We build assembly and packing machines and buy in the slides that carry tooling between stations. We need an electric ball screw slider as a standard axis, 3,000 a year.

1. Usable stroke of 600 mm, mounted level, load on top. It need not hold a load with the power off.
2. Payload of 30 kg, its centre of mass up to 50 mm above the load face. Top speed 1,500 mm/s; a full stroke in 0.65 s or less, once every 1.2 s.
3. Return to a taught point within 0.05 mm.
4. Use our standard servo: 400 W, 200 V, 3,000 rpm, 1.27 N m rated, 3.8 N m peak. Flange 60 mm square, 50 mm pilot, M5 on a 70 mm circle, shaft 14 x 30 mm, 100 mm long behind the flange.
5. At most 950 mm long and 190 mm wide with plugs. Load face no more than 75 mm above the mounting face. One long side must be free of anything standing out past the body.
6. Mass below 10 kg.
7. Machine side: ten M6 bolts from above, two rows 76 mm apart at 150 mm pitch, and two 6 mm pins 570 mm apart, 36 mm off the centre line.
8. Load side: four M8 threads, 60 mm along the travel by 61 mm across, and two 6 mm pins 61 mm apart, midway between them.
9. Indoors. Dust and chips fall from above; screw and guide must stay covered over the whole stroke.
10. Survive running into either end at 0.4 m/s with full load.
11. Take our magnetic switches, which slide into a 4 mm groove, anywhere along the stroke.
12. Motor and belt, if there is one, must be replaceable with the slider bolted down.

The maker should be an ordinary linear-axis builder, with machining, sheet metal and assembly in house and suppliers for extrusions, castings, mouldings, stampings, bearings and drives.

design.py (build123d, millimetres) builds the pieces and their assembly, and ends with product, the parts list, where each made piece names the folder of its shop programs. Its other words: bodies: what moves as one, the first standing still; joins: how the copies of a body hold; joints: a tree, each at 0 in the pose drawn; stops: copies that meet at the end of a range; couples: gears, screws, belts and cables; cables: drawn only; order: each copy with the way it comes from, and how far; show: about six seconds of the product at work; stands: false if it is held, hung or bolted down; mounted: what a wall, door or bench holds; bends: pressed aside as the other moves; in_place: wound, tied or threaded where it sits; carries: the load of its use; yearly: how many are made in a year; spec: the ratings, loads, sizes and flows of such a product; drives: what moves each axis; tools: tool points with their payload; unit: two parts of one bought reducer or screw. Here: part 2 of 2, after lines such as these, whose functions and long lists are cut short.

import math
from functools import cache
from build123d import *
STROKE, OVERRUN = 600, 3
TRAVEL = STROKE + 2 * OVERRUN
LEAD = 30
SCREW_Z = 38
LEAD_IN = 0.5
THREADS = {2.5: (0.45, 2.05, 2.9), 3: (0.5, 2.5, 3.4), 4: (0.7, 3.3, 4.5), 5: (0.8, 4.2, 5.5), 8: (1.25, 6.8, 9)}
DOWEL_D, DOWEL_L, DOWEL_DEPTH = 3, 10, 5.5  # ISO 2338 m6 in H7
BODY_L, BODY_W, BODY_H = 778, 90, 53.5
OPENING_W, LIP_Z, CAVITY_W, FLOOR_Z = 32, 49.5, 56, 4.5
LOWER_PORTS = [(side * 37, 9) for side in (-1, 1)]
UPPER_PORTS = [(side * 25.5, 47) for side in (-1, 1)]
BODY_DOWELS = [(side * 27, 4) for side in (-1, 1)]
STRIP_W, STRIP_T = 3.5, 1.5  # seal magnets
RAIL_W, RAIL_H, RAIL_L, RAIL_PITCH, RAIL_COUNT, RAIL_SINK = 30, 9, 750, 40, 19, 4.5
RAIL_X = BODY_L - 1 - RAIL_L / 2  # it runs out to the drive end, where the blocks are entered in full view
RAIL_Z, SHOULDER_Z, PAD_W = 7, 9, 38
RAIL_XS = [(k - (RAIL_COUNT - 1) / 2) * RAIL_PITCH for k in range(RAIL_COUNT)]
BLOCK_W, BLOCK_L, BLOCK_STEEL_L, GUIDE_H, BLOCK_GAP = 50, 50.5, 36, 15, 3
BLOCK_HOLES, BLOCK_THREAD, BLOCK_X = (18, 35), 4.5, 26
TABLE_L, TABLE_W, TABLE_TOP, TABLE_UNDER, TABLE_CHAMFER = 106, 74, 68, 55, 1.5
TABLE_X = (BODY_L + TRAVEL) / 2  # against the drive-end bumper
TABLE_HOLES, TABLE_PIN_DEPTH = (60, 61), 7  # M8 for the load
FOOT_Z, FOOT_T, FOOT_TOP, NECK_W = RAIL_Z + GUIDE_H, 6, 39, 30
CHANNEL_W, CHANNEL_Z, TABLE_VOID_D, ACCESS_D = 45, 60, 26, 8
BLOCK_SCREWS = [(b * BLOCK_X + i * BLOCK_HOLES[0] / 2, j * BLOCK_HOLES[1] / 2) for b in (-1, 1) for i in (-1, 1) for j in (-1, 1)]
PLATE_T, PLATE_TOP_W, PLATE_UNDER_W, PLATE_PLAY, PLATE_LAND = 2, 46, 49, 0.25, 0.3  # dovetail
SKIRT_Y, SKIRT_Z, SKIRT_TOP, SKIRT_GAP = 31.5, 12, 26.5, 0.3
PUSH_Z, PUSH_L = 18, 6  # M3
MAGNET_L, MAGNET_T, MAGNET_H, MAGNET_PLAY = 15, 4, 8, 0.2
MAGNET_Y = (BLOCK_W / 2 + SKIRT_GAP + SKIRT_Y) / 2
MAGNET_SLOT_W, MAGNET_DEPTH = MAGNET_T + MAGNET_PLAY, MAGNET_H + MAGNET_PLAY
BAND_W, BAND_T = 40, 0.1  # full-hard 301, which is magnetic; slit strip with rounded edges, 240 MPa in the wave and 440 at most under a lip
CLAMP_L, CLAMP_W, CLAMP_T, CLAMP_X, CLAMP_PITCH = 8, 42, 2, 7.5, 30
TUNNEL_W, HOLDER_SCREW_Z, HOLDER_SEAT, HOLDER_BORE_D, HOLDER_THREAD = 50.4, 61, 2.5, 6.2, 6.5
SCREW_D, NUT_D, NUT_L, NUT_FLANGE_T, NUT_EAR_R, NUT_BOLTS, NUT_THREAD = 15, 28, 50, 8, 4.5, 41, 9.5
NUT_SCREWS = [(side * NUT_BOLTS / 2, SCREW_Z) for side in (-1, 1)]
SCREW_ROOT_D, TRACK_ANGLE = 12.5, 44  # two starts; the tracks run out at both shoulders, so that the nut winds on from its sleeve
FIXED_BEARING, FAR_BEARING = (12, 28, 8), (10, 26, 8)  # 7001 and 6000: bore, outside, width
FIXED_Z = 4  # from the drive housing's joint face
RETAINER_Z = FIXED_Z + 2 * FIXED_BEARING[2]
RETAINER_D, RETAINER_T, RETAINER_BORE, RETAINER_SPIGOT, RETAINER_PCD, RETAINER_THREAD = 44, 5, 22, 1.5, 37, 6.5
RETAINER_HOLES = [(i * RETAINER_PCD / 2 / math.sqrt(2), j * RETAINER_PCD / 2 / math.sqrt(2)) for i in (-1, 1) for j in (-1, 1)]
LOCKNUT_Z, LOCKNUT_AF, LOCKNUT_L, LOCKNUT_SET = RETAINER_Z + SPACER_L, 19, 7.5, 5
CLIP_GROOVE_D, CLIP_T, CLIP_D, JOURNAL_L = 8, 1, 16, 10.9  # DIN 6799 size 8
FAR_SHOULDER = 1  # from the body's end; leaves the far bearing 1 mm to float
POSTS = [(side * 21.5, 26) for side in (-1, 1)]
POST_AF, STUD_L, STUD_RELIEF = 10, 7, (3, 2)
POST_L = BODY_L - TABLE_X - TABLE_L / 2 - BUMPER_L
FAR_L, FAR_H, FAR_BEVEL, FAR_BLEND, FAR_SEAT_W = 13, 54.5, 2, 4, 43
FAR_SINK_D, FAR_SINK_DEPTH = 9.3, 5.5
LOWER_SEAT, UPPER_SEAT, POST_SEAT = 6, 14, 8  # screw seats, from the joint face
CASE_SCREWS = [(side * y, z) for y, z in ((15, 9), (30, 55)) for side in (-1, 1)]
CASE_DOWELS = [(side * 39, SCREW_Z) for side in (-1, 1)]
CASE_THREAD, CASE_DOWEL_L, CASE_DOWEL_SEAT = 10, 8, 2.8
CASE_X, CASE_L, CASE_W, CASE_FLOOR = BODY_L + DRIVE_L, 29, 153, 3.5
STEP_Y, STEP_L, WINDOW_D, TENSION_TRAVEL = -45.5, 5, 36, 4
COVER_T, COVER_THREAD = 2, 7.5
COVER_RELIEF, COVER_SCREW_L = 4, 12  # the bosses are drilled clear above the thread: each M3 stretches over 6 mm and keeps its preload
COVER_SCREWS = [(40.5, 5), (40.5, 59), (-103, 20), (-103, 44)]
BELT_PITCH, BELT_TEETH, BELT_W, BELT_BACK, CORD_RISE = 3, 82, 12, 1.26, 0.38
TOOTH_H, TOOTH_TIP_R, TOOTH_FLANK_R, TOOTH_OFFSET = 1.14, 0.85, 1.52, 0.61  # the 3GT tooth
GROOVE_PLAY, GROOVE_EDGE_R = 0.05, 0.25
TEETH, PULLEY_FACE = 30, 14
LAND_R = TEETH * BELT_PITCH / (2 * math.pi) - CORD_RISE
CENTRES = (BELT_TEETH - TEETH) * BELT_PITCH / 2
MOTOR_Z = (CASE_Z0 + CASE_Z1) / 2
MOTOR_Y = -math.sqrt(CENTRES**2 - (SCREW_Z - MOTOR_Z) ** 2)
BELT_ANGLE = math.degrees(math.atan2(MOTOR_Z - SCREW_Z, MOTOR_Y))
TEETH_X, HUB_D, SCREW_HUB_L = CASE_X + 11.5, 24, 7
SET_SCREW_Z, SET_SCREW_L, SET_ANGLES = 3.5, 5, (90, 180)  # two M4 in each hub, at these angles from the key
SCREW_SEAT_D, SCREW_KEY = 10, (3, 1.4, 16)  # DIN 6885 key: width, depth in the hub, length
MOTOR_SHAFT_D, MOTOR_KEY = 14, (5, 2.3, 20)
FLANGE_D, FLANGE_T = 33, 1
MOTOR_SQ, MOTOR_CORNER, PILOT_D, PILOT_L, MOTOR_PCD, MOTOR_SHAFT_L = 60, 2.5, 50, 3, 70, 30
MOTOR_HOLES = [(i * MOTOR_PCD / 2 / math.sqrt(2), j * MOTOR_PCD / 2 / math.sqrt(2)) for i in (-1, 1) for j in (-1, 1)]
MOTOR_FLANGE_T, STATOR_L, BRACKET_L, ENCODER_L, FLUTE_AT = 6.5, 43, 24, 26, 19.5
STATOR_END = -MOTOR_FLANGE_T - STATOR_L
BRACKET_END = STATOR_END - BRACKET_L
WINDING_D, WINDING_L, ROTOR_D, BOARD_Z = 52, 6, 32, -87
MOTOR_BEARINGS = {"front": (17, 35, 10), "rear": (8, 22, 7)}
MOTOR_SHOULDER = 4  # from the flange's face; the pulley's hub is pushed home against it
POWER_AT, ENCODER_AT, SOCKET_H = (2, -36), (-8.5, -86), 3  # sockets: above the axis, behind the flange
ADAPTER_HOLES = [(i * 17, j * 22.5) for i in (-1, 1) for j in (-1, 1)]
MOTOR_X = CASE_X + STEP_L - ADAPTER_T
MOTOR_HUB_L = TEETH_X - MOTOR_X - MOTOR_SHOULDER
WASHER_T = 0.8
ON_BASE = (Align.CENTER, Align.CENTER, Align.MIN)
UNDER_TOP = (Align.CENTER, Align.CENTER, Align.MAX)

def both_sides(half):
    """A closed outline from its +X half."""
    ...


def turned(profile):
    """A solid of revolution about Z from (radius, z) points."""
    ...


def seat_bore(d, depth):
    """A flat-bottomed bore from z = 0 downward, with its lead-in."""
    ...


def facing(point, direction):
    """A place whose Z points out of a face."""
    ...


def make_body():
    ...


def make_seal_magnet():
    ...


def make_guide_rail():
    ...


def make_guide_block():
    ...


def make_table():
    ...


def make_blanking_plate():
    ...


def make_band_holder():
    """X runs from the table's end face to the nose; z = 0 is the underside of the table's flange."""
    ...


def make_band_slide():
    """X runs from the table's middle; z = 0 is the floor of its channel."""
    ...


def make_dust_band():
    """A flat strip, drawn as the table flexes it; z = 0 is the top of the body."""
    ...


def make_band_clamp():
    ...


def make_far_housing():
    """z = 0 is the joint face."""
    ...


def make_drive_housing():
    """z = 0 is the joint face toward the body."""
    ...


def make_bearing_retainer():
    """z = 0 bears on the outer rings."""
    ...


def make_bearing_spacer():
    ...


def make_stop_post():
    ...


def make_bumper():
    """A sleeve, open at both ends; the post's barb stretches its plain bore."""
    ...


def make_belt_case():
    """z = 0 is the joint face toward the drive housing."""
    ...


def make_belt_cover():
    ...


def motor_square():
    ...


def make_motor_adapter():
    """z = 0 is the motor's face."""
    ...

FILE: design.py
# ---------------------------------------------------------------- belt drive
def belt_tooth(play=0):
    """The round 3GT tooth, standing inward from the land at +X; with play, the pulley's groove."""
    flank_r, tip_r = TOOTH_FLANK_R + play, TOOTH_TIP_R + play
    base, lean = flank_r - TOOTH_OFFSET, math.atan2(TOOTH_H - TOOTH_TIP_R, TOOTH_OFFSET)
    blend = (LAND_R - flank_r * math.sin(lean), flank_r * math.cos(lean) - TOOTH_OFFSET)
    with BuildSketch() as tooth:
        with BuildLine():
            for s in (-1, 1):
                TangentArc((LAND_R, s * base), (blend[0], s * blend[1]), tangent=(-1, 0))
            ThreePointArc((blend[0], -blend[1]), (LAND_R - TOOTH_H + TOOTH_TIP_R - tip_r, 0), blend)
            Polyline((LAND_R, -base), (LAND_R + BELT_BACK / 2, 0), (LAND_R, base))
        make_face()
    return tooth.sketch


@cache
def pulley_teeth():
    groove = belt_tooth(GROOVE_PLAY)
    with BuildSketch() as wheel:
        Circle(LAND_R)
        with PolarLocations(0, TEETH, start_angle=180 / TEETH):
            add(groove, mode=Mode.SUBTRACT)
        fillet(wheel.vertices().filter_by(lambda v: math.hypot(v.X, v.Y) > LAND_R - 0.01 and abs(v.Y) > 0.01), GROOVE_EDGE_R)
    return wheel.sketch


def set_screw_places(hub_l, radius):
    """Places at that radius of a pulley's hub, whose Z points outward."""
    return [Rot(0, 0, angle) * facing((radius, 0, SET_SCREW_Z - hub_l), (1, 0, 0)) for angle in SET_ANGLES]


def pulley(hub_l, bore, key, flanged):
    """z = 0 is the start of the teeth, the hub lies below it; the keyway is toward +X."""
    top = PULLEY_FACE + FLANGE_T * flanged
    with BuildPart() as part:
        extrude(pulley_teeth(), amount=PULLEY_FACE)
        Cylinder(HUB_D / 2, hub_l, align=UNDER_TOP)
        if flanged:
            with Locations((0, 0, -FLANGE_T), (0, 0, PULLEY_FACE)):
                Cylinder(FLANGE_D / 2, FLANGE_T, align=ON_BASE)
        with Locations(facing((0, 0, -hub_l), (0, 0, -1))):
            add(seat_bore(bore, hub_l + top), mode=Mode.SUBTRACT)
        Box(bore / 2 + key[1], key[0], 4 * PULLEY_FACE, align=(Align.MIN, Align.CENTER, Align.CENTER), mode=Mode.SUBTRACT)
        with Locations(*set_screw_places(hub_l, 0)):
            Cylinder(4 / 2, HUB_D, align=ON_BASE, mode=Mode.SUBTRACT)
    return part.part


def make_screw_pulley():
    return pulley(SCREW_HUB_L, SCREW_SEAT_D, SCREW_KEY, flanged=False)


def make_motor_pulley():
    return pulley(MOTOR_HUB_L, MOTOR_SHAFT_D, MOTOR_KEY, flanged=True)


def make_toothed_belt():
    """Round the screw pulley at the origin and the motor pulley on +X."""
    tooth = belt_tooth()
    places = [Pos(k * BELT_PITCH, 0) * Rot(0, 0, a) for k in range(1, round(CENTRES / BELT_PITCH)) for a in (90, -90)]
    places += [Pos(x, 0) * Rot(0, 0, a + k * 360 / TEETH) for x, a in ((0, 90), (CENTRES, -90)) for k in range(TEETH // 2 + 1)]
    with BuildPart() as part:
        with BuildSketch():
            with Locations((CENTRES / 2, 0)):
                SlotCenterToCenter(CENTRES, 2 * (LAND_R + BELT_BACK))
                SlotCenterToCenter(CENTRES, 2 * LAND_R, mode=Mode.SUBTRACT)
            with Locations(*places):
                add(tooth)
        extrude(amount=BELT_W)
    return part.part


@cache
def make_key(key):
    """Parallel key; it lies along Z, with its top toward +X at x = 0."""
    width, _, length = key
    with BuildPart() as part:
        with BuildSketch(Plane.YZ):
            SlotOverall(length, width, rotation=90)
        extrude(amount=-width)
    return part.part


def key_place(shaft_d, key, z):
    return Pos(shaft_d / 2 + key[1] - 0.2, 0, z)


SCREW_KEY_AT = key_place(SCREW_SEAT_D, SCREW_KEY, TEETH_X + (PULLEY_FACE - SCREW_HUB_L) / 2)
MOTOR_KEY_AT = key_place(MOTOR_SHAFT_D, MOTOR_KEY, MOTOR_SHAFT_L - 1 - MOTOR_KEY[2] / 2)


# ---------------------------------------------------------------- ball screw and bearings
SCREW_THREAD_Z = (BODY_L + LOCKNUT_Z - 1, TEETH_X - SCREW_HUB_L)  # M12 x 1


def screw_turn(length):
    """A lead of the rolled screw, or part of one, with its two ball tracks."""
    with BuildSketch() as section:
        with BuildLine():
            for a in (0, 180):
                edges = [Vector(SCREW_D / 2, 0).rotate(Axis.Z, a + b) for b in (-TRACK_ANGLE / 2, TRACK_ANGLE / 2, 90, 180 - TRACK_ANGLE / 2)]
                ThreePointArc(edges[0], Vector(SCREW_ROOT_D / 2, 0).rotate(Axis.Z, a), edges[1])
                ThreePointArc(*edges[1:])
        make_face()
    return Solid.extrude_linear_with_rotation(section.face(), (0, 0, 0), (0, 0, length), 360 * length / LEAD)


def make_ball_screw():
    """z = 0 is the far end of the body."""
    far, fixed, seat, groove = FAR_BEARING[0] / 2, FIXED_BEARING[0] / 2, SCREW_SEAT_D / 2, FAR_SHOULDER - FAR_BEARING[2]
    tip, shoulder, end = FAR_SHOULDER - JOURNAL_L, BODY_L + FIXED_Z, TEETH_X + PULLEY_FACE
    turns, rest = divmod(shoulder - FAR_SHOULDER, LEAD)
    turn = screw_turn(LEAD)
    tracks = [Pos(0, 0, FAR_SHOULDER + k * LEAD) * turn for k in range(turns)] + [Pos(0, 0, shoulder - rest) * screw_turn(rest)]
    with BuildPart() as part:
        add(turned([(0, tip), (far - 0.3, tip), (far, tip + 0.3), (far, groove - CLIP_T - 0.05),
                    (CLIP_GROOVE_D / 2, groove - CLIP_T - 0.05), (CLIP_GROOVE_D / 2, groove), (far, groove), (far, FAR_SHOULDER),
                    (0, FAR_SHOULDER)]))
        add(turned([(0, shoulder), (fixed, shoulder), (fixed, SCREW_THREAD_Z[1] - 0.3),
                    (fixed - 0.3, SCREW_THREAD_Z[1]), (seat, SCREW_THREAD_Z[1]), (seat, end - LEAD_IN), (seat - LEAD_IN, end), (0, end)]))
        add(SCREW_KEY_AT * make_key(SCREW_KEY), mode=Mode.SUBTRACT)
    return part.part.fuse(*tracks, glue=True)


def make_ball_nut():
    """z = 0 is the face of its flange."""
    with BuildPart() as part:
        Cylinder(NUT_D / 2 - 0.01, NUT_L, align=UNDER_TOP)
        chamfer(part.edges().group_by(Axis.Z)[0], LEAD_IN)
        with BuildSketch():
            big, reach = NUT_D / 2 + 1, NUT_BOLTS / 2
            sine = (big - NUT_EAR_R) / reach
            cosine = math.sqrt(1 - sine**2)
            flank = [(big * sine, big * cosine), (reach + NUT_EAR_R * sine, NUT_EAR_R * cosine)]
            Polygon(*both_sides([(x, -y) for x, y in flank] + flank[::-1]), align=None)
            Circle(big)
            with GridLocations(NUT_BOLTS, 0, 2, 1):
                Circle(NUT_EAR_R)
            Rectangle(2 * NUT_BOLTS, NUT_D + 1, mode=Mode.INTERSECT)
        extrude(amount=NUT_FLANGE_T)
        Hole(SCREW_D / 2 + 0.05)
        with GridLocations(NUT_BOLTS, 0, 2, 1):
            Hole(THREADS[4][2] / 2)
    return part.part


def ring(bore, outside, width):
    with BuildPart() as part:
        Cylinder(outside / 2, width, align=ON_BASE)
        Hole(bore / 2)
    return part.part


def make_inner_ring(bearing):
    bore, outside, width = bearing
    depth = outside - bore
    with BuildPart() as part:
        add(ring(bore, bore + 0.3 * depth, width))
        with Locations((0, 0, width / 2)):
            Torus((bore + outside) / 4, 0.14 * depth + 0.03, mode=Mode.SUBTRACT)  # raceway
    return part.part


def make_outer_ring(bearing):
    bore, outside, width = bearing
    depth = outside - bore
    with BuildPart() as part:
        add(ring(outside - 0.3 * depth, outside, width))
        with Locations((0, 0, width / 2)):
            Torus((bore + outside) / 4, 0.14 * depth)
        with Locations((0, 0, 0.3), (0, 0, width - 0.7)):
            add(ring(bore + 0.3 * depth + 0.4, outside - 1, 0.4))
    return part.part


def make_locknut():
    with BuildPart() as part:
        with BuildSketch():
            Rectangle(LOCKNUT_AF, LOCKNUT_AF)
            Circle(LOCKNUT_AF / 2 + 1.5, mode=Mode.INTERSECT)
        extrude(amount=LOCKNUT_L)
        Hole(FIXED_BEARING[0] / 2)
        with Locations(facing((0, 0, LOCKNUT_SET), (0, -1, 0))):
            Cylinder(3 / 2, LOCKNUT_AF, align=ON_BASE, mode=Mode.SUBTRACT)
    return part.part


def make_e_clip():
    with BuildPart() as part:
        with BuildSketch():
            Circle(CLIP_D / 2)
            Circle(CLIP_GROOVE_D / 2, mode=Mode.SUBTRACT)
            Rectangle(CLIP_D, 0.85 * CLIP_GROOVE_D, align=(Align.MIN, Align.CENTER), mode=Mode.SUBTRACT)
        extrude(amount=CLIP_T)
    return part.part


# ---------------------------------------------------------------- servo motor, bought complete; z = 0 is its flange face
def fluted_square(radius):
    """The motor's section: its corners are fluted for the flange screws."""
    with BuildSketch() as outline:
        Rectangle(MOTOR_SQ, MOTOR_SQ)
        with GridLocations(2 * FLUTE_AT + MOTOR_SQ, 2 * FLUTE_AT + MOTOR_SQ, 2, 2):
            RectangleRounded(MOTOR_SQ, MOTOR_SQ, radius, mode=Mode.SUBTRACT)
    return outline.sketch


def on_motor_side(at):
    """A place on the motor's outer side: Z points out of it and X toward the flange."""
    return Plane(origin=(-MOTOR_SQ / 2, *at), x_dir=(0, 0, 1), z_dir=(-1, 0, 0)).location


def make_motor_flange():
    bore, outside, width = MOTOR_BEARINGS["front"]
    with BuildPart() as part:
        extrude(motor_square(), amount=-MOTOR_FLANGE_T)
        Cylinder(PILOT_D / 2 - 0.01, PILOT_L, align=ON_BASE)
        chamfer(part.edges().group_by(Axis.Z)[-1], LEAD_IN)
        Cylinder(outside / 2 + 3, width, align=UNDER_TOP)
        Cylinder(outside / 2, width, align=UNDER_TOP, mode=Mode.SUBTRACT)
        Hole(bore / 2 + 0.5)
        with Locations(*MOTOR_HOLES):
            Hole(THREADS[5][2] / 2)
    return part.part


def make_motor_stator():
    with BuildPart() as part:
        extrude(Pos(0, 0, STATOR_END) * fluted_square(5), amount=STATOR_L)
        Hole(ROTOR_D / 2 + 0.5)
        with Locations((0, 0, STATOR_END), (0, 0, -MOTOR_FLANGE_T)):
            Cylinder(WINDING_D / 2, 2 * WINDING_L, mode=Mode.SUBTRACT)
        # Power socket, and the way for its leads
        with Locations(on_motor_side(POWER_AT)):
            Box(22, 22, SOCKET_H, align=ON_BASE)
        with Locations(on_motor_side((POWER_AT[0], STATOR_END + WINDING_L - 1.5))):
            Cylinder(2, 8, align=UNDER_TOP, mode=Mode.SUBTRACT)
    return part.part


def make_motor_bracket():
    _, outside, width = MOTOR_BEARINGS["rear"]
    with BuildPart() as part:
        extrude(Pos(0, 0, BRACKET_END) * fluted_square(2), amount=BRACKET_L)
        with Locations((0, 0, STATOR_END)):
            Hole(WINDING_D / 2, BRACKET_L - width - 4)
            Hole(outside / 2, BRACKET_L - 4)
        Hole(outside / 4)
        with Locations((0, 0, BRACKET_END)), PolarLocations(20, 3):
            Cylinder(2, BRACKET_END - BOARD_Z, align=UNDER_TOP)  # posts of the encoder board
    return part.part


def make_encoder_cover():
    with BuildPart() as part:
        extrude(Pos(0, 0, BRACKET_END) * fluted_square(7), amount=-ENCODER_L)
        chamfer(part.edges().group_by(Axis.Z)[0], 0.8)
        with Locations((0, 0, BRACKET_END)):
            Hole(MOTOR_SQ / 2 - 2.5, ENCODER_L - 2)
        with Locations(on_motor_side(ENCODER_AT)):
            Box(22, 20, SOCKET_H, align=ON_BASE)
        with Locations(on_motor_side((ENCODER_AT[0], BOARD_Z - 4))):
            Cylinder(1.5, 8, align=UNDER_TOP, mode=Mode.SUBTRACT)
    return part.part


def make_encoder_board():
    with BuildPart() as part:
        with Locations((0, 0, BOARD_Z)):
            Cylinder(23, 1.6, align=UNDER_TOP)
        with Locations((0, 13, BOARD_Z)):
            Box(7, 6, 3, align=ON_BASE)  # optical reading head
        with Locations((4, 0, BOARD_Z - 1.6)):
            Box(10, 10, 1.5, align=UNDER_TOP)  # interpolator and line driver
        with Locations((-12, ENCODER_AT[0], BOARD_Z - 1.6)):
            Box(5, 10, 4.5, align=UNDER_TOP)  # header
    return part.part


def make_motor_rotor():
    shaft, front, rear = MOTOR_SHAFT_D / 2, MOTOR_BEARINGS["front"], MOTOR_BEARINGS["rear"]
    magnet = (STATOR_END + WINDING_L, -MOTOR_FLANGE_T - WINDING_L)
    rear_shoulder, disc = BRACKET_END + 4 + rear[2], BOARD_Z + 4
    with BuildPart() as part:
        add(turned([(0, disc), (17, disc), (17, disc + 1), (rear[0] / 2, disc + 1), (rear[0] / 2, rear_shoulder), (6, rear_shoulder),
                    (6, magnet[0]), (ROTOR_D / 2, magnet[0]), (ROTOR_D / 2, magnet[1]), (10, magnet[1]), (10, -front[2]),
                    (front[0] / 2, -front[2]), (front[0] / 2, MOTOR_SHOULDER), (shaft, MOTOR_SHOULDER), (shaft, MOTOR_SHAFT_L - LEAD_IN),
                    (shaft - LEAD_IN, MOTOR_SHAFT_L), (0, MOTOR_SHAFT_L)]))
        add(MOTOR_KEY_AT * make_key(MOTOR_KEY), mode=Mode.SUBTRACT)
    return part.part


def make_motor_bearing(bearing):
    bore, outside, width = bearing
    return ring(bore + 0.04, outside, width)


def make_plug(width, height, gland_l):
    """An angled plug; z = 0 is its socket's face, and the lead leaves toward +X."""
    with BuildPart() as part:
        Box(20, width + 5, 3, align=ON_BASE)
        Box(20, width, height, align=ON_BASE)
        chamfer(part.edges().group_by(Axis.Z)[-1], 1.5)
        with Locations(facing((0, 0, height / 2), (1, 0, 0))):
            add(turned([(0, 0), (5.5, 0), (5.5, 10 + 0.55 * gland_l), (4.2, 10 + 0.6 * gland_l), (3.6, 10 + gland_l), (0, 10 + gland_l)]))
        with Locations((-6, width / 2 + 1, 3), (6, -width / 2 - 1, 3)):
            Cylinder(1.9, 1.6, align=ON_BASE)  # captive M2 screws
    return part.part


# ---------------------------------------------------------------- standard parts
def with_socket(profile, top, across, depth):
    with BuildPart() as part:
        add(turned(profile))
        with BuildSketch(Plane.XY.offset(top)):
            RegularPolygon(across / 2, 6, major_radius=False)
        extrude(amount=-depth, mode=Mode.SUBTRACT)
    return part.part


def shank(d, length):
    return [(0, -length), (0.39 * d, -length), (d / 2, 0.12 * d - length)]


@cache
def make_cap_screw(d, length):
    head, key = {3: (5.5, 2.5), 4: (7, 3), 5: (8.5, 4)}[d]
    return with_socket([*shank(d, length), (d / 2, 0), (head / 2, 0), (head / 2, 0.9 * d), (0.45 * head, d), (0, d)], d, key, 0.55 * d)


def make_button_screw():
    return with_socket([*shank(3, COVER_SCREW_L), (1.5, 0), (2.85, 0), (2.85, 0.25), (2.6, 0.66), (2, 1.2), (1.3, 1.65), (0, 1.65)], 1.65, 2, 1)


def make_countersunk_screw():
    return with_socket([*shank(2.5, 6), (1.25, -1.55), (2.8, 0), (0, 0)], 0, 1.5, 1.1)


@cache
def make_set_screw(d, length):
    return with_socket([*shank(d, length), (d / 2, 0), (0, 0)], 0, d / 2, 1.5)


def make_dowel(length):
    r = DOWEL_D / 2
    return turned([(0, 0), (r - 0.3, 0), (r, 0.3), (r, length - 0.3), (r - 0.3, length), (0, length)])


def make_switch_magnet():
    with BuildPart() as part:
        Box(MAGNET_L, MAGNET_T, MAGNET_H, align=UNDER_TOP)
        chamfer(part.edges(), 0.2)
    return part.part


# ---------------------------------------------------------------- assembly
def along(x, y=0, z=0):
    """A place whose Z runs along the slider toward the belt case."""
    return Pos(x, y, z) * Plane.YZ.location


def against(x, y=0, z=0):
    return along(x, y, z) * Rot(0, 180, 0)


if __name__ == "__main__":
    table, turn = Pos(TABLE_X, 0, 0), Rot(0, 0, BELT_ANGLE)
    table_ends = [table, table * Rot(0, 0, 180)]
    screw, motor = along(0, 0, SCREW_Z) * turn, along(MOTOR_X, MOTOR_Y, MOTOR_Z)
    screw_pulley, motor_pulley = screw * Pos(0, 0, TEETH_X), along(TEETH_X, MOTOR_Y, MOTOR_Z) * turn
    fixed_bearings = [screw * Pos(0, 0, BODY_L + FIXED_Z + k * FIXED_BEARING[2]) for k in (0, 1)]
    far_bearing, locknut = screw * Pos(0, 0, FAR_SHOULDER - FAR_BEARING[2]), screw * Pos(0, 0, BODY_L + LOCKNUT_Z)
    posts = [along(0, *at) for at in POSTS] + [against(BODY_L, *at) for at in POSTS]
    clamps = [Pos(x, 0, BODY_H + BAND_T) for x in (-CLAMP_X, BODY_L + CLAMP_X)]
    motor_floor = CASE_X + STEP_L + CASE_FLOOR
    strip, block, holder, slide, clamp = make_seal_magnet(), make_guide_block(), make_band_holder(), make_band_slide(), make_band_clamp()
    inner, outer, post, bumper = make_inner_ring(FIXED_BEARING), make_outer_ring(FIXED_BEARING), make_stop_post(), make_bumper()
    magnet, washer, button, sunk = make_switch_magnet(), ring(4.3, 9, WASHER_T), make_button_screw(), make_countersunk_screw()
    dowel, short_dowel = make_dowel(DOWEL_L), make_dowel(CASE_DOWEL_L)

    assembly = Compound(children=[
        Location() * make_body(),  # Body-1
        *[Pos(BODY_L / 2, s * (OPENING_W + STRIP_W) / 2, BODY_H) * strip for s in (-1, 1)],  # Seal magnet
        Pos(RAIL_X, 0, RAIL_Z) * make_guide_rail(),  # Guide rail-1
        *[Pos(RAIL_X + x, 0, RAIL_Z + RAIL_H - RAIL_SINK) * make_cap_screw(4, 10) for x in RAIL_XS],  # Rail screw
        *[end * Pos(BLOCK_X, 0, RAIL_Z) * block for end in table_ends],  # Guide block
        table * make_table(),  # Table-1
        *[table * Pos(x, y, FOOT_Z + FOOT_T) * make_cap_screw(4, 10) for x, y in BLOCK_SCREWS],  # Block screw
        *[table * facing((s * BLOCK_X, -BLOCK_W / 2 - PUSH_L, PUSH_Z), (0, -1, 0)) * make_set_screw(3, PUSH_L) for s in (-1, 1)],  # Block set screw
        *[table * Pos(0, s * MAGNET_Y, SKIRT_Z + MAGNET_DEPTH) * magnet for s in (-1, 1)],  # Switch magnet
        screw * make_ball_screw(),  # Ball screw-1
        along(TABLE_X + TABLE_L / 2, 0, SCREW_Z) * make_ball_nut(),  # Ball nut-1
        *[along(TABLE_X + TABLE_L / 2 + NUT_FLANGE_T, y, z) * make_cap_screw(4, 16) for y, z in NUT_SCREWS],  # Nut screw
        *[end * Pos(0, 0, CHANNEL_Z) * slide for end in table_ends],  # Band slide
        Pos(0, 0, BODY_H) * make_dust_band(),  # Dust band-1
        table * Pos(0, 0, TABLE_TOP - PLATE_T) * make_blanking_plate(),  # Blanking plate-1
        *[end * Pos(TABLE_L / 2, 0, TABLE_UNDER) * holder for end in table_ends],  # Band holder
        *[end * along(TABLE_L / 2 + HOLDER_SEAT, s * TABLE_HOLES[1] / 2, HOLDER_SCREW_Z) * make_cap_screw(3, 8) for end in table_ends for s in (-1, 1)],  # Holder screw
        *[at * clamp for at in clamps],  # Band clamp
        *[at * Pos(0, s * CLAMP_PITCH / 2, CLAMP_T - 0.05) * sunk for at in clamps for s in (-1, 1)],  # Clamp screw
        *[along(x - DOWEL_L / 2, y, z) * dowel for x in (0, BODY_L) for y, z in BODY_DOWELS],  # Body dowel
        along(0) * make_far_housing(),  # Far housing-1
        *[against(FAR_SINK_DEPTH - FAR_L, y, z) * make_cap_screw(5, 20) for y, z in LOWER_PORTS],  # Far housing screw
        far_bearing * make_inner_ring(FAR_BEARING),  # Far bearing inner ring-1
        far_bearing * make_outer_ring(FAR_BEARING),  # Far bearing outer ring-1
        far_bearing * Pos(0, 0, -CLIP_T) * make_e_clip(),  # Bearing clip-1
        *[at * post for at in posts],  # Stop post
        *[at * Pos(0, 0, POST_L) * bumper for at in posts],  # Bumper
        along(BODY_L) * make_drive_housing(),  # Drive housing-1
        *[along(BODY_L + LOWER_SEAT, y, z) * make_cap_screw(4, 16) for y, z in LOWER_PORTS],  # Lower housing screw
        *[along(BODY_L + UPPER_SEAT, y, z) * make_cap_screw(4, 20) for y, z in UPPER_PORTS],  # Upper housing screw
        *[at * inner for at in fixed_bearings],  # Fixed bearing inner ring
        *[at * outer for at in fixed_bearings],  # Fixed bearing outer ring
        along(BODY_L + RETAINER_Z, 0, SCREW_Z) * make_bearing_retainer(),  # Bearing retainer-1
        *[along(BODY_L + RETAINER_Z + RETAINER_SPIGOT + RETAINER_T, y, SCREW_Z + z) * make_cap_screw(3, 10) for y, z in RETAINER_HOLES],  # Retainer screw
        screw * Pos(0, 0, BODY_L + RETAINER_Z) * make_bearing_spacer(),  # Bearing spacer-1
        locknut * make_locknut(),  # Locknut-1
        locknut * facing((0, -FIXED_BEARING[0] / 2 - 4, LOCKNUT_SET), (0, -1, 0)) * make_set_screw(3, 4),  # Locknut set screw-1
        screw * SCREW_KEY_AT * make_key(SCREW_KEY),  # Screw key-1
        screw_pulley * make_screw_pulley(),  # Screw pulley-1
        *[screw_pulley * at * make_set_screw(4, SET_SCREW_L) for at in set_screw_places(SCREW_HUB_L, SCREW_SEAT_D / 2 + SET_SCREW_L)],  # Pulley set screw
        *[along(CASE_X - DOWEL_DEPTH, y, z) * short_dowel for y, z in CASE_DOWELS],  # Case dowel
        along(CASE_X) * make_belt_case(),  # Belt case-1
        *[along(CASE_X + CASE_FLOOR, y, z) * make_cap_screw(4, 12) for y, z in CASE_SCREWS],  # Case screw
        motor * make_motor_flange(),  # Motor flange-1
        motor * make_motor_stator(),  # Motor stator-1
        motor * make_motor_bracket(),  # Motor rear bracket-1
        motor * Pos(0, 0, -MOTOR_BEARINGS["front"][2]) * make_motor_bearing(MOTOR_BEARINGS["front"]),  # Motor front bearing-1
        motor * Pos(0, 0, BRACKET_END + 4) * make_motor_bearing(MOTOR_BEARINGS["rear"]),  # Motor rear bearing-1
        motor * turn * make_motor_rotor(),  # Motor rotor-1
        motor * make_encoder_board(),  # Encoder board-1
        motor * make_encoder_cover(),  # Encoder cover-1
        motor * on_motor_side(POWER_AT) * Pos(0, 0, SOCKET_H) * make_plug(15, 13, 14),  # Power plug-1
        motor * on_motor_side(ENCODER_AT) * Pos(0, 0, SOCKET_H) * make_plug(14, 12, 18),  # Encoder plug-1
        motor * make_motor_adapter(),  # Motor adapter-1
        *[motor * Pos(y, z, -MOTOR_FLANGE_T) * Rot(0, 180, 0) * make_cap_screw(5, 16) for y, z in MOTOR_HOLES],  # Motor screw
        motor * turn * MOTOR_KEY_AT * make_key(MOTOR_KEY),  # Motor key-1
        motor_pulley * make_motor_pulley(),  # Motor pulley-1
        *[motor_pulley * at * make_set_screw(4, SET_SCREW_L) for at in set_screw_places(MOTOR_HUB_L, MOTOR_SHAFT_D / 2 + SET_SCREW_L)],  # Pulley set screw
        *[along(motor_floor, MOTOR_Y + y, MOTOR_Z + z) * washer for y, z in ADAPTER_HOLES],  # Tension washer
        *[along(motor_floor + WASHER_T, MOTOR_Y + y, MOTOR_Z + z) * make_cap_screw(4, 12) for y, z in ADAPTER_HOLES],  # Tension screw
        screw_pulley * Pos(0, 0, (PULLEY_FACE - BELT_W) / 2) * make_toothed_belt(),  # Toothed belt-1
        along(CASE_X + CASE_L) * make_belt_cover(),  # Belt cover-1
        *[along(CASE_X + CASE_L + COVER_T, y, z) * button for y, z in COVER_SCREWS],  # Cover screw
    ])


# ---------------------------------------------------------------- product
def copies(name, count, first=1):
    return [f"{name}-{k}" for k in range(first, first + count)]


def made(folder, material, finish, **more):
    return {"folder": folder, "material": material, "finish": finish, **more}


def bought(name, finish, material="steel C45", **more):
    return {"bought": name, "finish": finish, "material": material, **more}


def thread(male, d, pitch, start, end):
    return {"male": male, "d": d, "pitch": pitch, "from": list(start), "to": list(end)}


def put(names, way, travel):
    return {"put": [names] if isinstance(names, str) else names, "from": way, "travel": travel}


def radial(angle):
    """The way out from a pulley's axis, at that angle from its key."""
    return [0, math.cos(math.radians(BELT_ANGLE + angle)), math.sin(math.radians(BELT_ANGLE + angle))]


def set_screw_threads(hub_l, bore):
    return [thread(False, 4, 0.7, outer.position, inner.position)
            for outer, inner in zip(set_screw_places(hub_l, HUB_D / 2), set_screw_places(hub_l, bore / 2))]


UP, DOWN, REAR, FRONT = [0, 0, 1], [0, 0, -1], [1, 0, 0], [-1, 0, 0]
ANODISED, CASE_PAINT = "#d9dadb anodised aluminium", "#8f9090 paint"
SERVO = "AC servo motor 60 mm, 400 W 200 V 3 A, 3000 rpm, 1.27 N m, with 17-bit encoder and plugs"
BALL_SCREW = "rolled ball screw 15 x 30, C7, ends machined, with flanged nut"
# Back to back, the pair's load centres lie 25 mm apart: it takes the overhung belt's 10 N m at the motor's full 3.8 N m and tilts 2 minutes of arc
FIXED_PAIR = "angular contact ball bearing 7001B, 12 x 28 x 8, 40 degrees, matched back to back, light preload"
FAR_SUPPORT = "deep groove ball bearing 6000ZZ, 10 x 26 x 8"
MOTOR_PARTS = ["Motor flange-1", "Motor stator-1", "Motor rear bracket-1", "Motor front bearing-1", "Motor rear bearing-1",
               "Motor rotor-1", "Encoder board-1", "Encoder cover-1", "Power plug-1", "Encoder plug-1"]
MOTOR_SIDE = MOTOR_Y - MOTOR_SQ / 2

product = {
    "name": "Rodless ball screw slider, 600 mm stroke, parallel servo motor",
    "yearly": 3000,
    "pieces": {
        "Body": made("body", "aluminium 6063-T6", ANODISED),
        "Table": made("table", "aluminium 6063-T6", ANODISED),
        "Blanking plate": made("blanking_plate", "aluminium 6063-T6", ANODISED),
        "Band holder": made("band_holder", "acetal (POM)", "#d4d5d6 plastic"),
        "Band slide": made("band_slide", "acetal (POM)", "white plastic"),
        "Dust band": made("dust_band", "stainless spring steel 301", "#929292 stainless steel", flexible=True),
        "Band clamp": made("band_clamp", "stainless steel 304", "#d9dadb stainless steel"),
        "Far housing": made("far_housing", "aluminium A380", "#6b6c6c paint",
                            threads=[thread(False, 4, 0.7, (*at, 0), (*at, -STUD_L - 1)) for at in POSTS]),
        "Drive housing": made("drive_housing", "aluminium A380", CASE_PAINT,
                              threads=[thread(False, 4, 0.7, (*at, 0), (*at, POST_SEAT)) for at in POSTS]),
        "Belt case": made("belt_case", "aluminium A380", CASE_PAINT),
        "Belt cover": made("belt_cover", "aluminium 5052-H32", "#8f9090 anodised aluminium"),
        "Motor adapter": made("motor_adapter", "aluminium 6061-T6", "#8f9090 anodised aluminium"),
        "Bearing retainer": made("bearing_retainer", "aluminium 6061-T6", "aluminium"),
        "Bearing spacer": made("bearing_spacer", "steel C45", "blackened steel"),
        "Stop post": made("stop_post", "free-cutting steel 11SMnPb30", "zinc steel",
                          threads=[thread(True, 4, 0.7, (0, 0, -STUD_RELIEF[1]), (0, 0, -STUD_L))]),
        "Bumper": made("bumper", "TPU", "#c9902e plastic"),
        "Screw pulley": bought("timing pulley 3GT, 30 teeth, for 12 mm belt, hub, 10 H7 bore with keyway, anodised", ANODISED, "aluminium 6061-T6",
                               grams=25, threads=set_screw_threads(SCREW_HUB_L, SCREW_SEAT_D)),
        "Motor pulley": bought("timing pulley 3GT, 30 teeth, for 12 mm belt, flanges, hub, 14 H7 bore with keyway, anodised", ANODISED, "aluminium 6061-T6",
                               grams=28, threads=set_screw_threads(MOTOR_HUB_L, MOTOR_SHAFT_D)),
        "Seal magnet": bought("rubber ferrite magnet strip 3.5 x 1.5", "black rubber", "rubber", grams=15),
        "Guide rail": bought("wide linear guide rail 30 x 9 x 750, ends chamfered", "steel", "bearing steel 100Cr6", grams=1485),
        "Guide block": bought("wide linear guide block, size 30, light preload, C 5.9 kN", "steel", "bearing steel 100Cr6", grams=112,
                              threads=[thread(False, 4, 0.7, (x - BLOCK_X, y, GUIDE_H), (x - BLOCK_X, y, GUIDE_H - BLOCK_THREAD))
                                       for x, y in BLOCK_SCREWS[4:]]),
        "Ball screw": bought(BALL_SCREW, "steel", grams=1040,
                             threads=[thread(True, 12, 1, (0, 0, SCREW_THREAD_Z[1]), (0, 0, SCREW_THREAD_Z[0]))]),
        "Ball nut": bought(BALL_SCREW, "steel", "case-hardening steel 16MnCr5", grams=200),
        "Fixed bearing inner ring": bought(FIXED_PAIR, "steel", "bearing steel 100Cr6"),

        "Fixed bearing outer ring": bought(FIXED_PAIR, "steel", "bearing steel 100Cr6"),
        "Far bearing inner ring": bought(FAR_SUPPORT, "steel", "bearing steel 100Cr6"),
        "Far bearing outer ring": bought(FAR_SUPPORT, "steel", "bearing steel 100Cr6"),
        "Bearing clip": {"bought": "DIN6799 8"},
        "Locknut": bought("bearing locknut M12 x 1, square", "blackened steel", grams=13,
                          threads=[thread(False, 12, 1, (0, 0, 0), (0, 0, LOCKNUT_L)),
                                   thread(False, 3, 0.5, (0, -LOCKNUT_AF / 2, LOCKNUT_SET), (0, -FIXED_BEARING[0] / 2, LOCKNUT_SET))]),
        "Toothed belt": bought("timing belt 246-3GT-12, glass cord", "black rubber", "rubber CR", grams=8),
        "Screw key": bought("parallel key DIN 6885 A 3 x 3 x 16", "steel"),
        "Motor key": bought("parallel key DIN 6885 A 5 x 5 x 20", "steel"),
        "Switch magnet": bought("neodymium block magnet 15 x 8 x 4, N42, magnetised along its length", "chrome", grams=3.6),
        "Motor flange": bought(SERVO, "#eeeeee aluminium", "aluminium A380", grams=70),
        "Motor stator": bought(SERVO, "#1d1d1d paint", "mild steel S235", grams=720),
        "Motor rear bracket": bought(SERVO, "#eeeeee aluminium", "aluminium A380", grams=130),
        "Motor front bearing": bought(SERVO, "steel", "bearing steel 100Cr6", grams=39),
        "Motor rear bearing": bought(SERVO, "steel", "bearing steel 100Cr6", grams=12),
        "Motor rotor": bought(SERVO, "steel", grams=300),
        "Encoder board": bought(SERVO, "green plastic", "FR4", grams=10),
        "Encoder cover": bought(SERVO, "#1d1d1d plastic", "PBT-GF30", grams=40),
        "Power plug": bought(SERVO, "#262626 plastic", "PBT-GF30", grams=12),
        "Encoder plug": bought(SERVO, "#262626 plastic", "PBT-GF30", grams=12),
        "Rail screw": {"bought": "ISO4762 M4x10"},
        "Block screw": {"bought": "ISO4762 M4x10"},
        "Block set screw": {"bought": "ISO4026 M3x6"},
        "Nut screw": {"bought": "ISO4762 M4x16"},
        "Holder screw": {"bought": "ISO4762 M3x8", "finish": "stainless steel"},
        "Clamp screw": {"bought": "ISO10642 M2.5x6", "finish": "stainless steel"},
        "Far housing screw": {"bought": "ISO4762 M5x20"},
        "Lower housing screw": {"bought": "ISO4762 M4x16"},
        "Upper housing screw": {"bought": "ISO4762 M4x20"},
        "Retainer screw": {"bought": "ISO4762 M3x10"},
        "Case screw": {"bought": "ISO4762 M4x12"},
        "Motor screw": {"bought": "ISO4762 M5x16", "finish": "stainless steel"},
        "Tension screw": {"bought": "ISO4762 M4x12"},
        "Tension washer": {"bought": "ISO7089 M4"},
        "Cover screw": {"bought": f"ISO7380 M3x{COVER_SCREW_L}"},
        "Pulley set screw": {"bought": "ISO4026 M4x5"},
        "Locknut set screw": {"bought": "ISO4026 M3x4"},
        "Body dowel": {"bought": "ISO2338 3x10"},
        "Case dowel": {"bought": "ISO2338 3x8"},
    },
    "bodies": {
        "frame": ["Body-1"],
        "table": ["Table-1", "Blanking plate-1", "Ball nut-1", *copies("Switch magnet", 2), *copies("Guide block", 2), *copies("Block screw", 8),
                  *copies("Block set screw", 2), *copies("Nut screw", 2), *copies("Band slide", 2), *copies("Band holder", 2), *copies("Holder screw", 4)],
        "screw": ["Ball screw-1", *copies("Fixed bearing inner ring", 2), "Far bearing inner ring-1", "Bearing clip-1", "Bearing spacer-1",
                  "Locknut-1", "Locknut set screw-1", "Screw key-1", "Screw pulley-1", *copies("Pulley set screw", 2)],
        "rotor": ["Motor rotor-1", "Motor key-1", "Motor pulley-1", *copies("Pulley set screw", 2, 3)],
    },
    "joins": [
        *[[strip, "Body-1", "glue"] for strip in copies("Seal magnet", 2)],
        *[[magnet, "Table-1", "glue"] for magnet in copies("Switch magnet", 2)],
        # The dowels are a light drive fit, m6 in H7; the parts that they locate shut them in
        *[[dowel, "Body-1", "press"] for dowel in copies("Body dowel", 4)],
        *[[dowel, "Drive housing-1", "press"] for dowel in copies("Case dowel", 2)],
        *[[bumper, post, "press"] for bumper, post in zip(copies("Bumper", 4), copies("Stop post", 4))],  # over a barb
    ],
    "joints": [
        {"name": "stroke", "type": "slide", "on": "frame", "moves": "table", "at": [TABLE_X, 0, RAIL_Z + RAIL_H], "axis": FRONT, "range": [0, TRAVEL]},
        {"name": "screw", "type": "hinge", "on": "frame", "moves": "screw", "at": [BODY_L + RETAINER_Z - FIXED_BEARING[2], 0, SCREW_Z], "axis": REAR},
        {"name": "motor", "type": "hinge", "on": "frame", "moves": "rotor", "at": [MOTOR_X, MOTOR_Y, MOTOR_Z], "axis": REAR},
    ],
    "stops": [
        {"joint": "stroke", "at": 0, "between": ["Table-1", "Bumper-3"]},
        {"joint": "stroke", "at": TRAVEL, "between": ["Table-1", "Bumper-1"]},
    ],
    "couples": [
        {"follows": "screw", "drive": "stroke", "ratio": 360 / LEAD, "between": ["Ball screw-1", "Ball nut-1"], "unit": True},
        {"follows": "motor", "drive": "screw", "between": ["Motor pulley-1", "Screw pulley-1"], "belt": "Toothed belt-1"},
    ],
    "bends": [["Dust band-1", other] for other in (*copies("Band slide", 2), *copies("Band holder", 2), "Table-1")],
    # 400 W at 3000 rpm through a 1:1 belt and a 30 mm lead at 90%. The motor peaks at 3.8 N m, but the drive is limited to 1.6 N m
    # and 7 m/s2, so that the belt stays taut. The machine's guard must cover the table's path.
    "drives": [{"joint": "stroke", "by": ["Motor stator-1", "Motor rotor-1"], "rated": 240, "peak": 300, "speed": 1500, "brake": False}],
    "tools": [{"on": "Table-1", "at": [TABLE_X, 0, TABLE_TOP], "payload_kg": 30}],
    "carries": [{"on": ["Table-1"], "newtons": 300}],
    # The servo drive stands in a cabinet: 200 to 230 V AC in, 1.3 kW peak; its stop input brakes the motor and opens the contactor.
    # Motor rail: U, V, W and earth from the drive, 200 V, 3 A rated and 9 A peak, 4 x 20 AWG; power plug to the stator's windings.
    # Encoder rail: 5 V, 0.2 A and the serial pair from the drive, shielded 28 AWG; encoder plug to the encoder board.
    # Earth: M4 hole in the far housing. No brake, fan or switch is fitted; the axis homes against its bumper at low torque,
    # and the drive's soft limits end the stroke. The user's home and limit switches go in either side groove.
    "cables": [
        {"d": 3, "finish": "red rubber", "through": [["frame", [MOTOR_X + STATOR_END + WINDING_L - 1.5, y, MOTOR_Z + POWER_AT[0]], [0, 1, 0]]
                                                      for y in (MOTOR_SIDE, MOTOR_SIDE + 8)]},
        {"d": 2, "finish": "grey rubber", "through": [["frame", [MOTOR_X + BOARD_Z - 4, y, MOTOR_Z + ENCODER_AT[0]], [0, 1, 0]]
                                                       for y in (MOTOR_SIDE, MOTOR_Y - 14.5)]},
    ],
    # Every screw and set screw goes in with medium thread locker.
    "order": [
        {"put": ["Body-1"]},
        put(copies("Seal magnet", 2), UP, 20),
        put("Guide rail-1", UP, 60),
        put(copies("Rail screw", len(RAIL_XS)), UP, 60),
        put(copies("Body dowel", 2), FRONT, 15),
        put(copies("Body dowel", 2, 3), REAR, 15),
        {"group": "carriage", "steps": [
            {"put": ["Table-1"]},
            put(copies("Switch magnet", 2), DOWN, 15),
            # Both blocks are pushed against the datum skirt before they are screwed down
            put(copies("Guide block", 2), DOWN, 20),
            put(copies("Block set screw", 2), [0, -1, 0], 15),
            put(copies("Block screw", 8), UP, 60),
            put(copies("Band slide", 2), UP, 20),
        ]},
        put("@carriage", REAR, 160),
        put("Dust band-1", UP, 30),
        put("Blanking plate-1", FRONT, 120),
        put(copies("Band holder", 2), UP, 25),
        put(copies("Holder screw", 2), REAR, 50),
        put(copies("Holder screw", 2, 3), FRONT, 50),
        {"group": "drive end", "steps": [
            {"put": ["Drive housing-1"]},
            put(copies("Stop post", 2, 3), FRONT, 15),
            put(copies("Bumper", 2, 3), FRONT, 15),
            put(copies("Case dowel", 2), REAR, 15),
            put(["Fixed bearing inner ring-1", "Fixed bearing outer ring-1"], REAR, 40),
            put(["Fixed bearing inner ring-2", "Fixed bearing outer ring-2"], REAR, 40),
            put("Bearing retainer-1", REAR, 30),
            put(copies("Retainer screw", 4), REAR, 30),
            put(["Ball screw-1", "Ball nut-1"], FRONT, 100),
            put("Bearing spacer-1", REAR, 45),
            put("Locknut-1", REAR, 35),
            put("Locknut set screw-1", radial(-90), 30),
        ]},
        put("@drive end", REAR, 810),
        put(copies("Lower housing screw", 2), REAR, 50),
        put(copies("Upper housing screw", 2), REAR, 50),
        put(["Far bearing inner ring-1", "Far bearing outer ring-1"], FRONT, 20),
        put("Bearing clip-1", radial(180), 50),
        {"group": "far end", "steps": [
            {"put": ["Far housing-1"]},
            put(copies("Stop post", 2), REAR, 15),
            put(copies("Bumper", 2), REAR, 15),
        ]},
        put("@far end", FRONT, 55),
        put(copies("Far housing screw", 2), FRONT, 30),
        # The screw now lies in both its bearings and has centred the nut, whose screws go in through the drive housing
        put(copies("Nut screw", 2), REAR, 100),
        put("Band clamp-2", UP, 20),
        put(copies("Clamp screw", 2, 3), UP, 25),
        # The band is drawn toward the far end with 5 N while this clamp is tightened
        put("Band clamp-1", UP, 20),
        put(copies("Clamp screw", 2), UP, 25),
        put("Screw key-1", radial(0), 15),
        put("Screw pulley-1", REAR, 30),
        *[put(screw, radial(angle), 15) for screw, angle in zip(copies("Pulley set screw", 2), SET_ANGLES)],
        put("Belt case-1", REAR, 40),
        put(copies("Case screw", 4), REAR, 45),
        {"group": "motor", "steps": [
            {"put": MOTOR_PARTS},
            put("Motor key-1", radial(0), 15),
            put("Motor pulley-1", REAR, 35),
            *[put(screw, radial(angle), 15) for screw, angle in zip(copies("Pulley set screw", 2, 3), SET_ANGLES)],
            put("Motor adapter-1", REAR, 45),
            put(copies("Motor screw", 4), FRONT, 115),
        ]},
        put("@motor", FRONT, 40),
        # The belt is looped on with the adapter at the near end of its guide slot. A spring gauge then draws the adapter
        # outward with 120 N, 60 N a span, while the tension screws are locked
        {"put": ["Toothed belt-1"], "in_place": "wound"},
        put(copies("Tension washer", 4), REAR, 30),
        put(copies("Tension screw", 4), REAR, 40),
        put("Belt cover-1", REAR, 20),
        put(copies("Cover screw", 4), REAR, 20),
    ],
    "show": [
        {"move": {"stroke": OVERRUN + STROKE}, "seconds": 1.8},
        {"move": {"stroke": OVERRUN + STROKE / 3}, "seconds": 1.2},
        {"move": {"stroke": OVERRUN + 2 * STROKE / 3}, "seconds": 1},
        {"move": {"stroke": OVERRUN}, "seconds": 1.5},
        {"move": {"stroke": 0}, "seconds": 0.5},
    ],
    "stands": False,
    "mounted": ["Body-1"],
    "spec": {
        "size": [855, None, TABLE_TOP], "grams": 8900, "volts": 200, "watts": 400,
        "mates": [["Table-1", "M8"], ["Motor adapter-1", "PCD 70"]],
        "work": [{"drive": "stroke", "by": "motor", "out": "stroke", "travel": STROKE, "newtons": 200, "rated": 240}],
    },
}
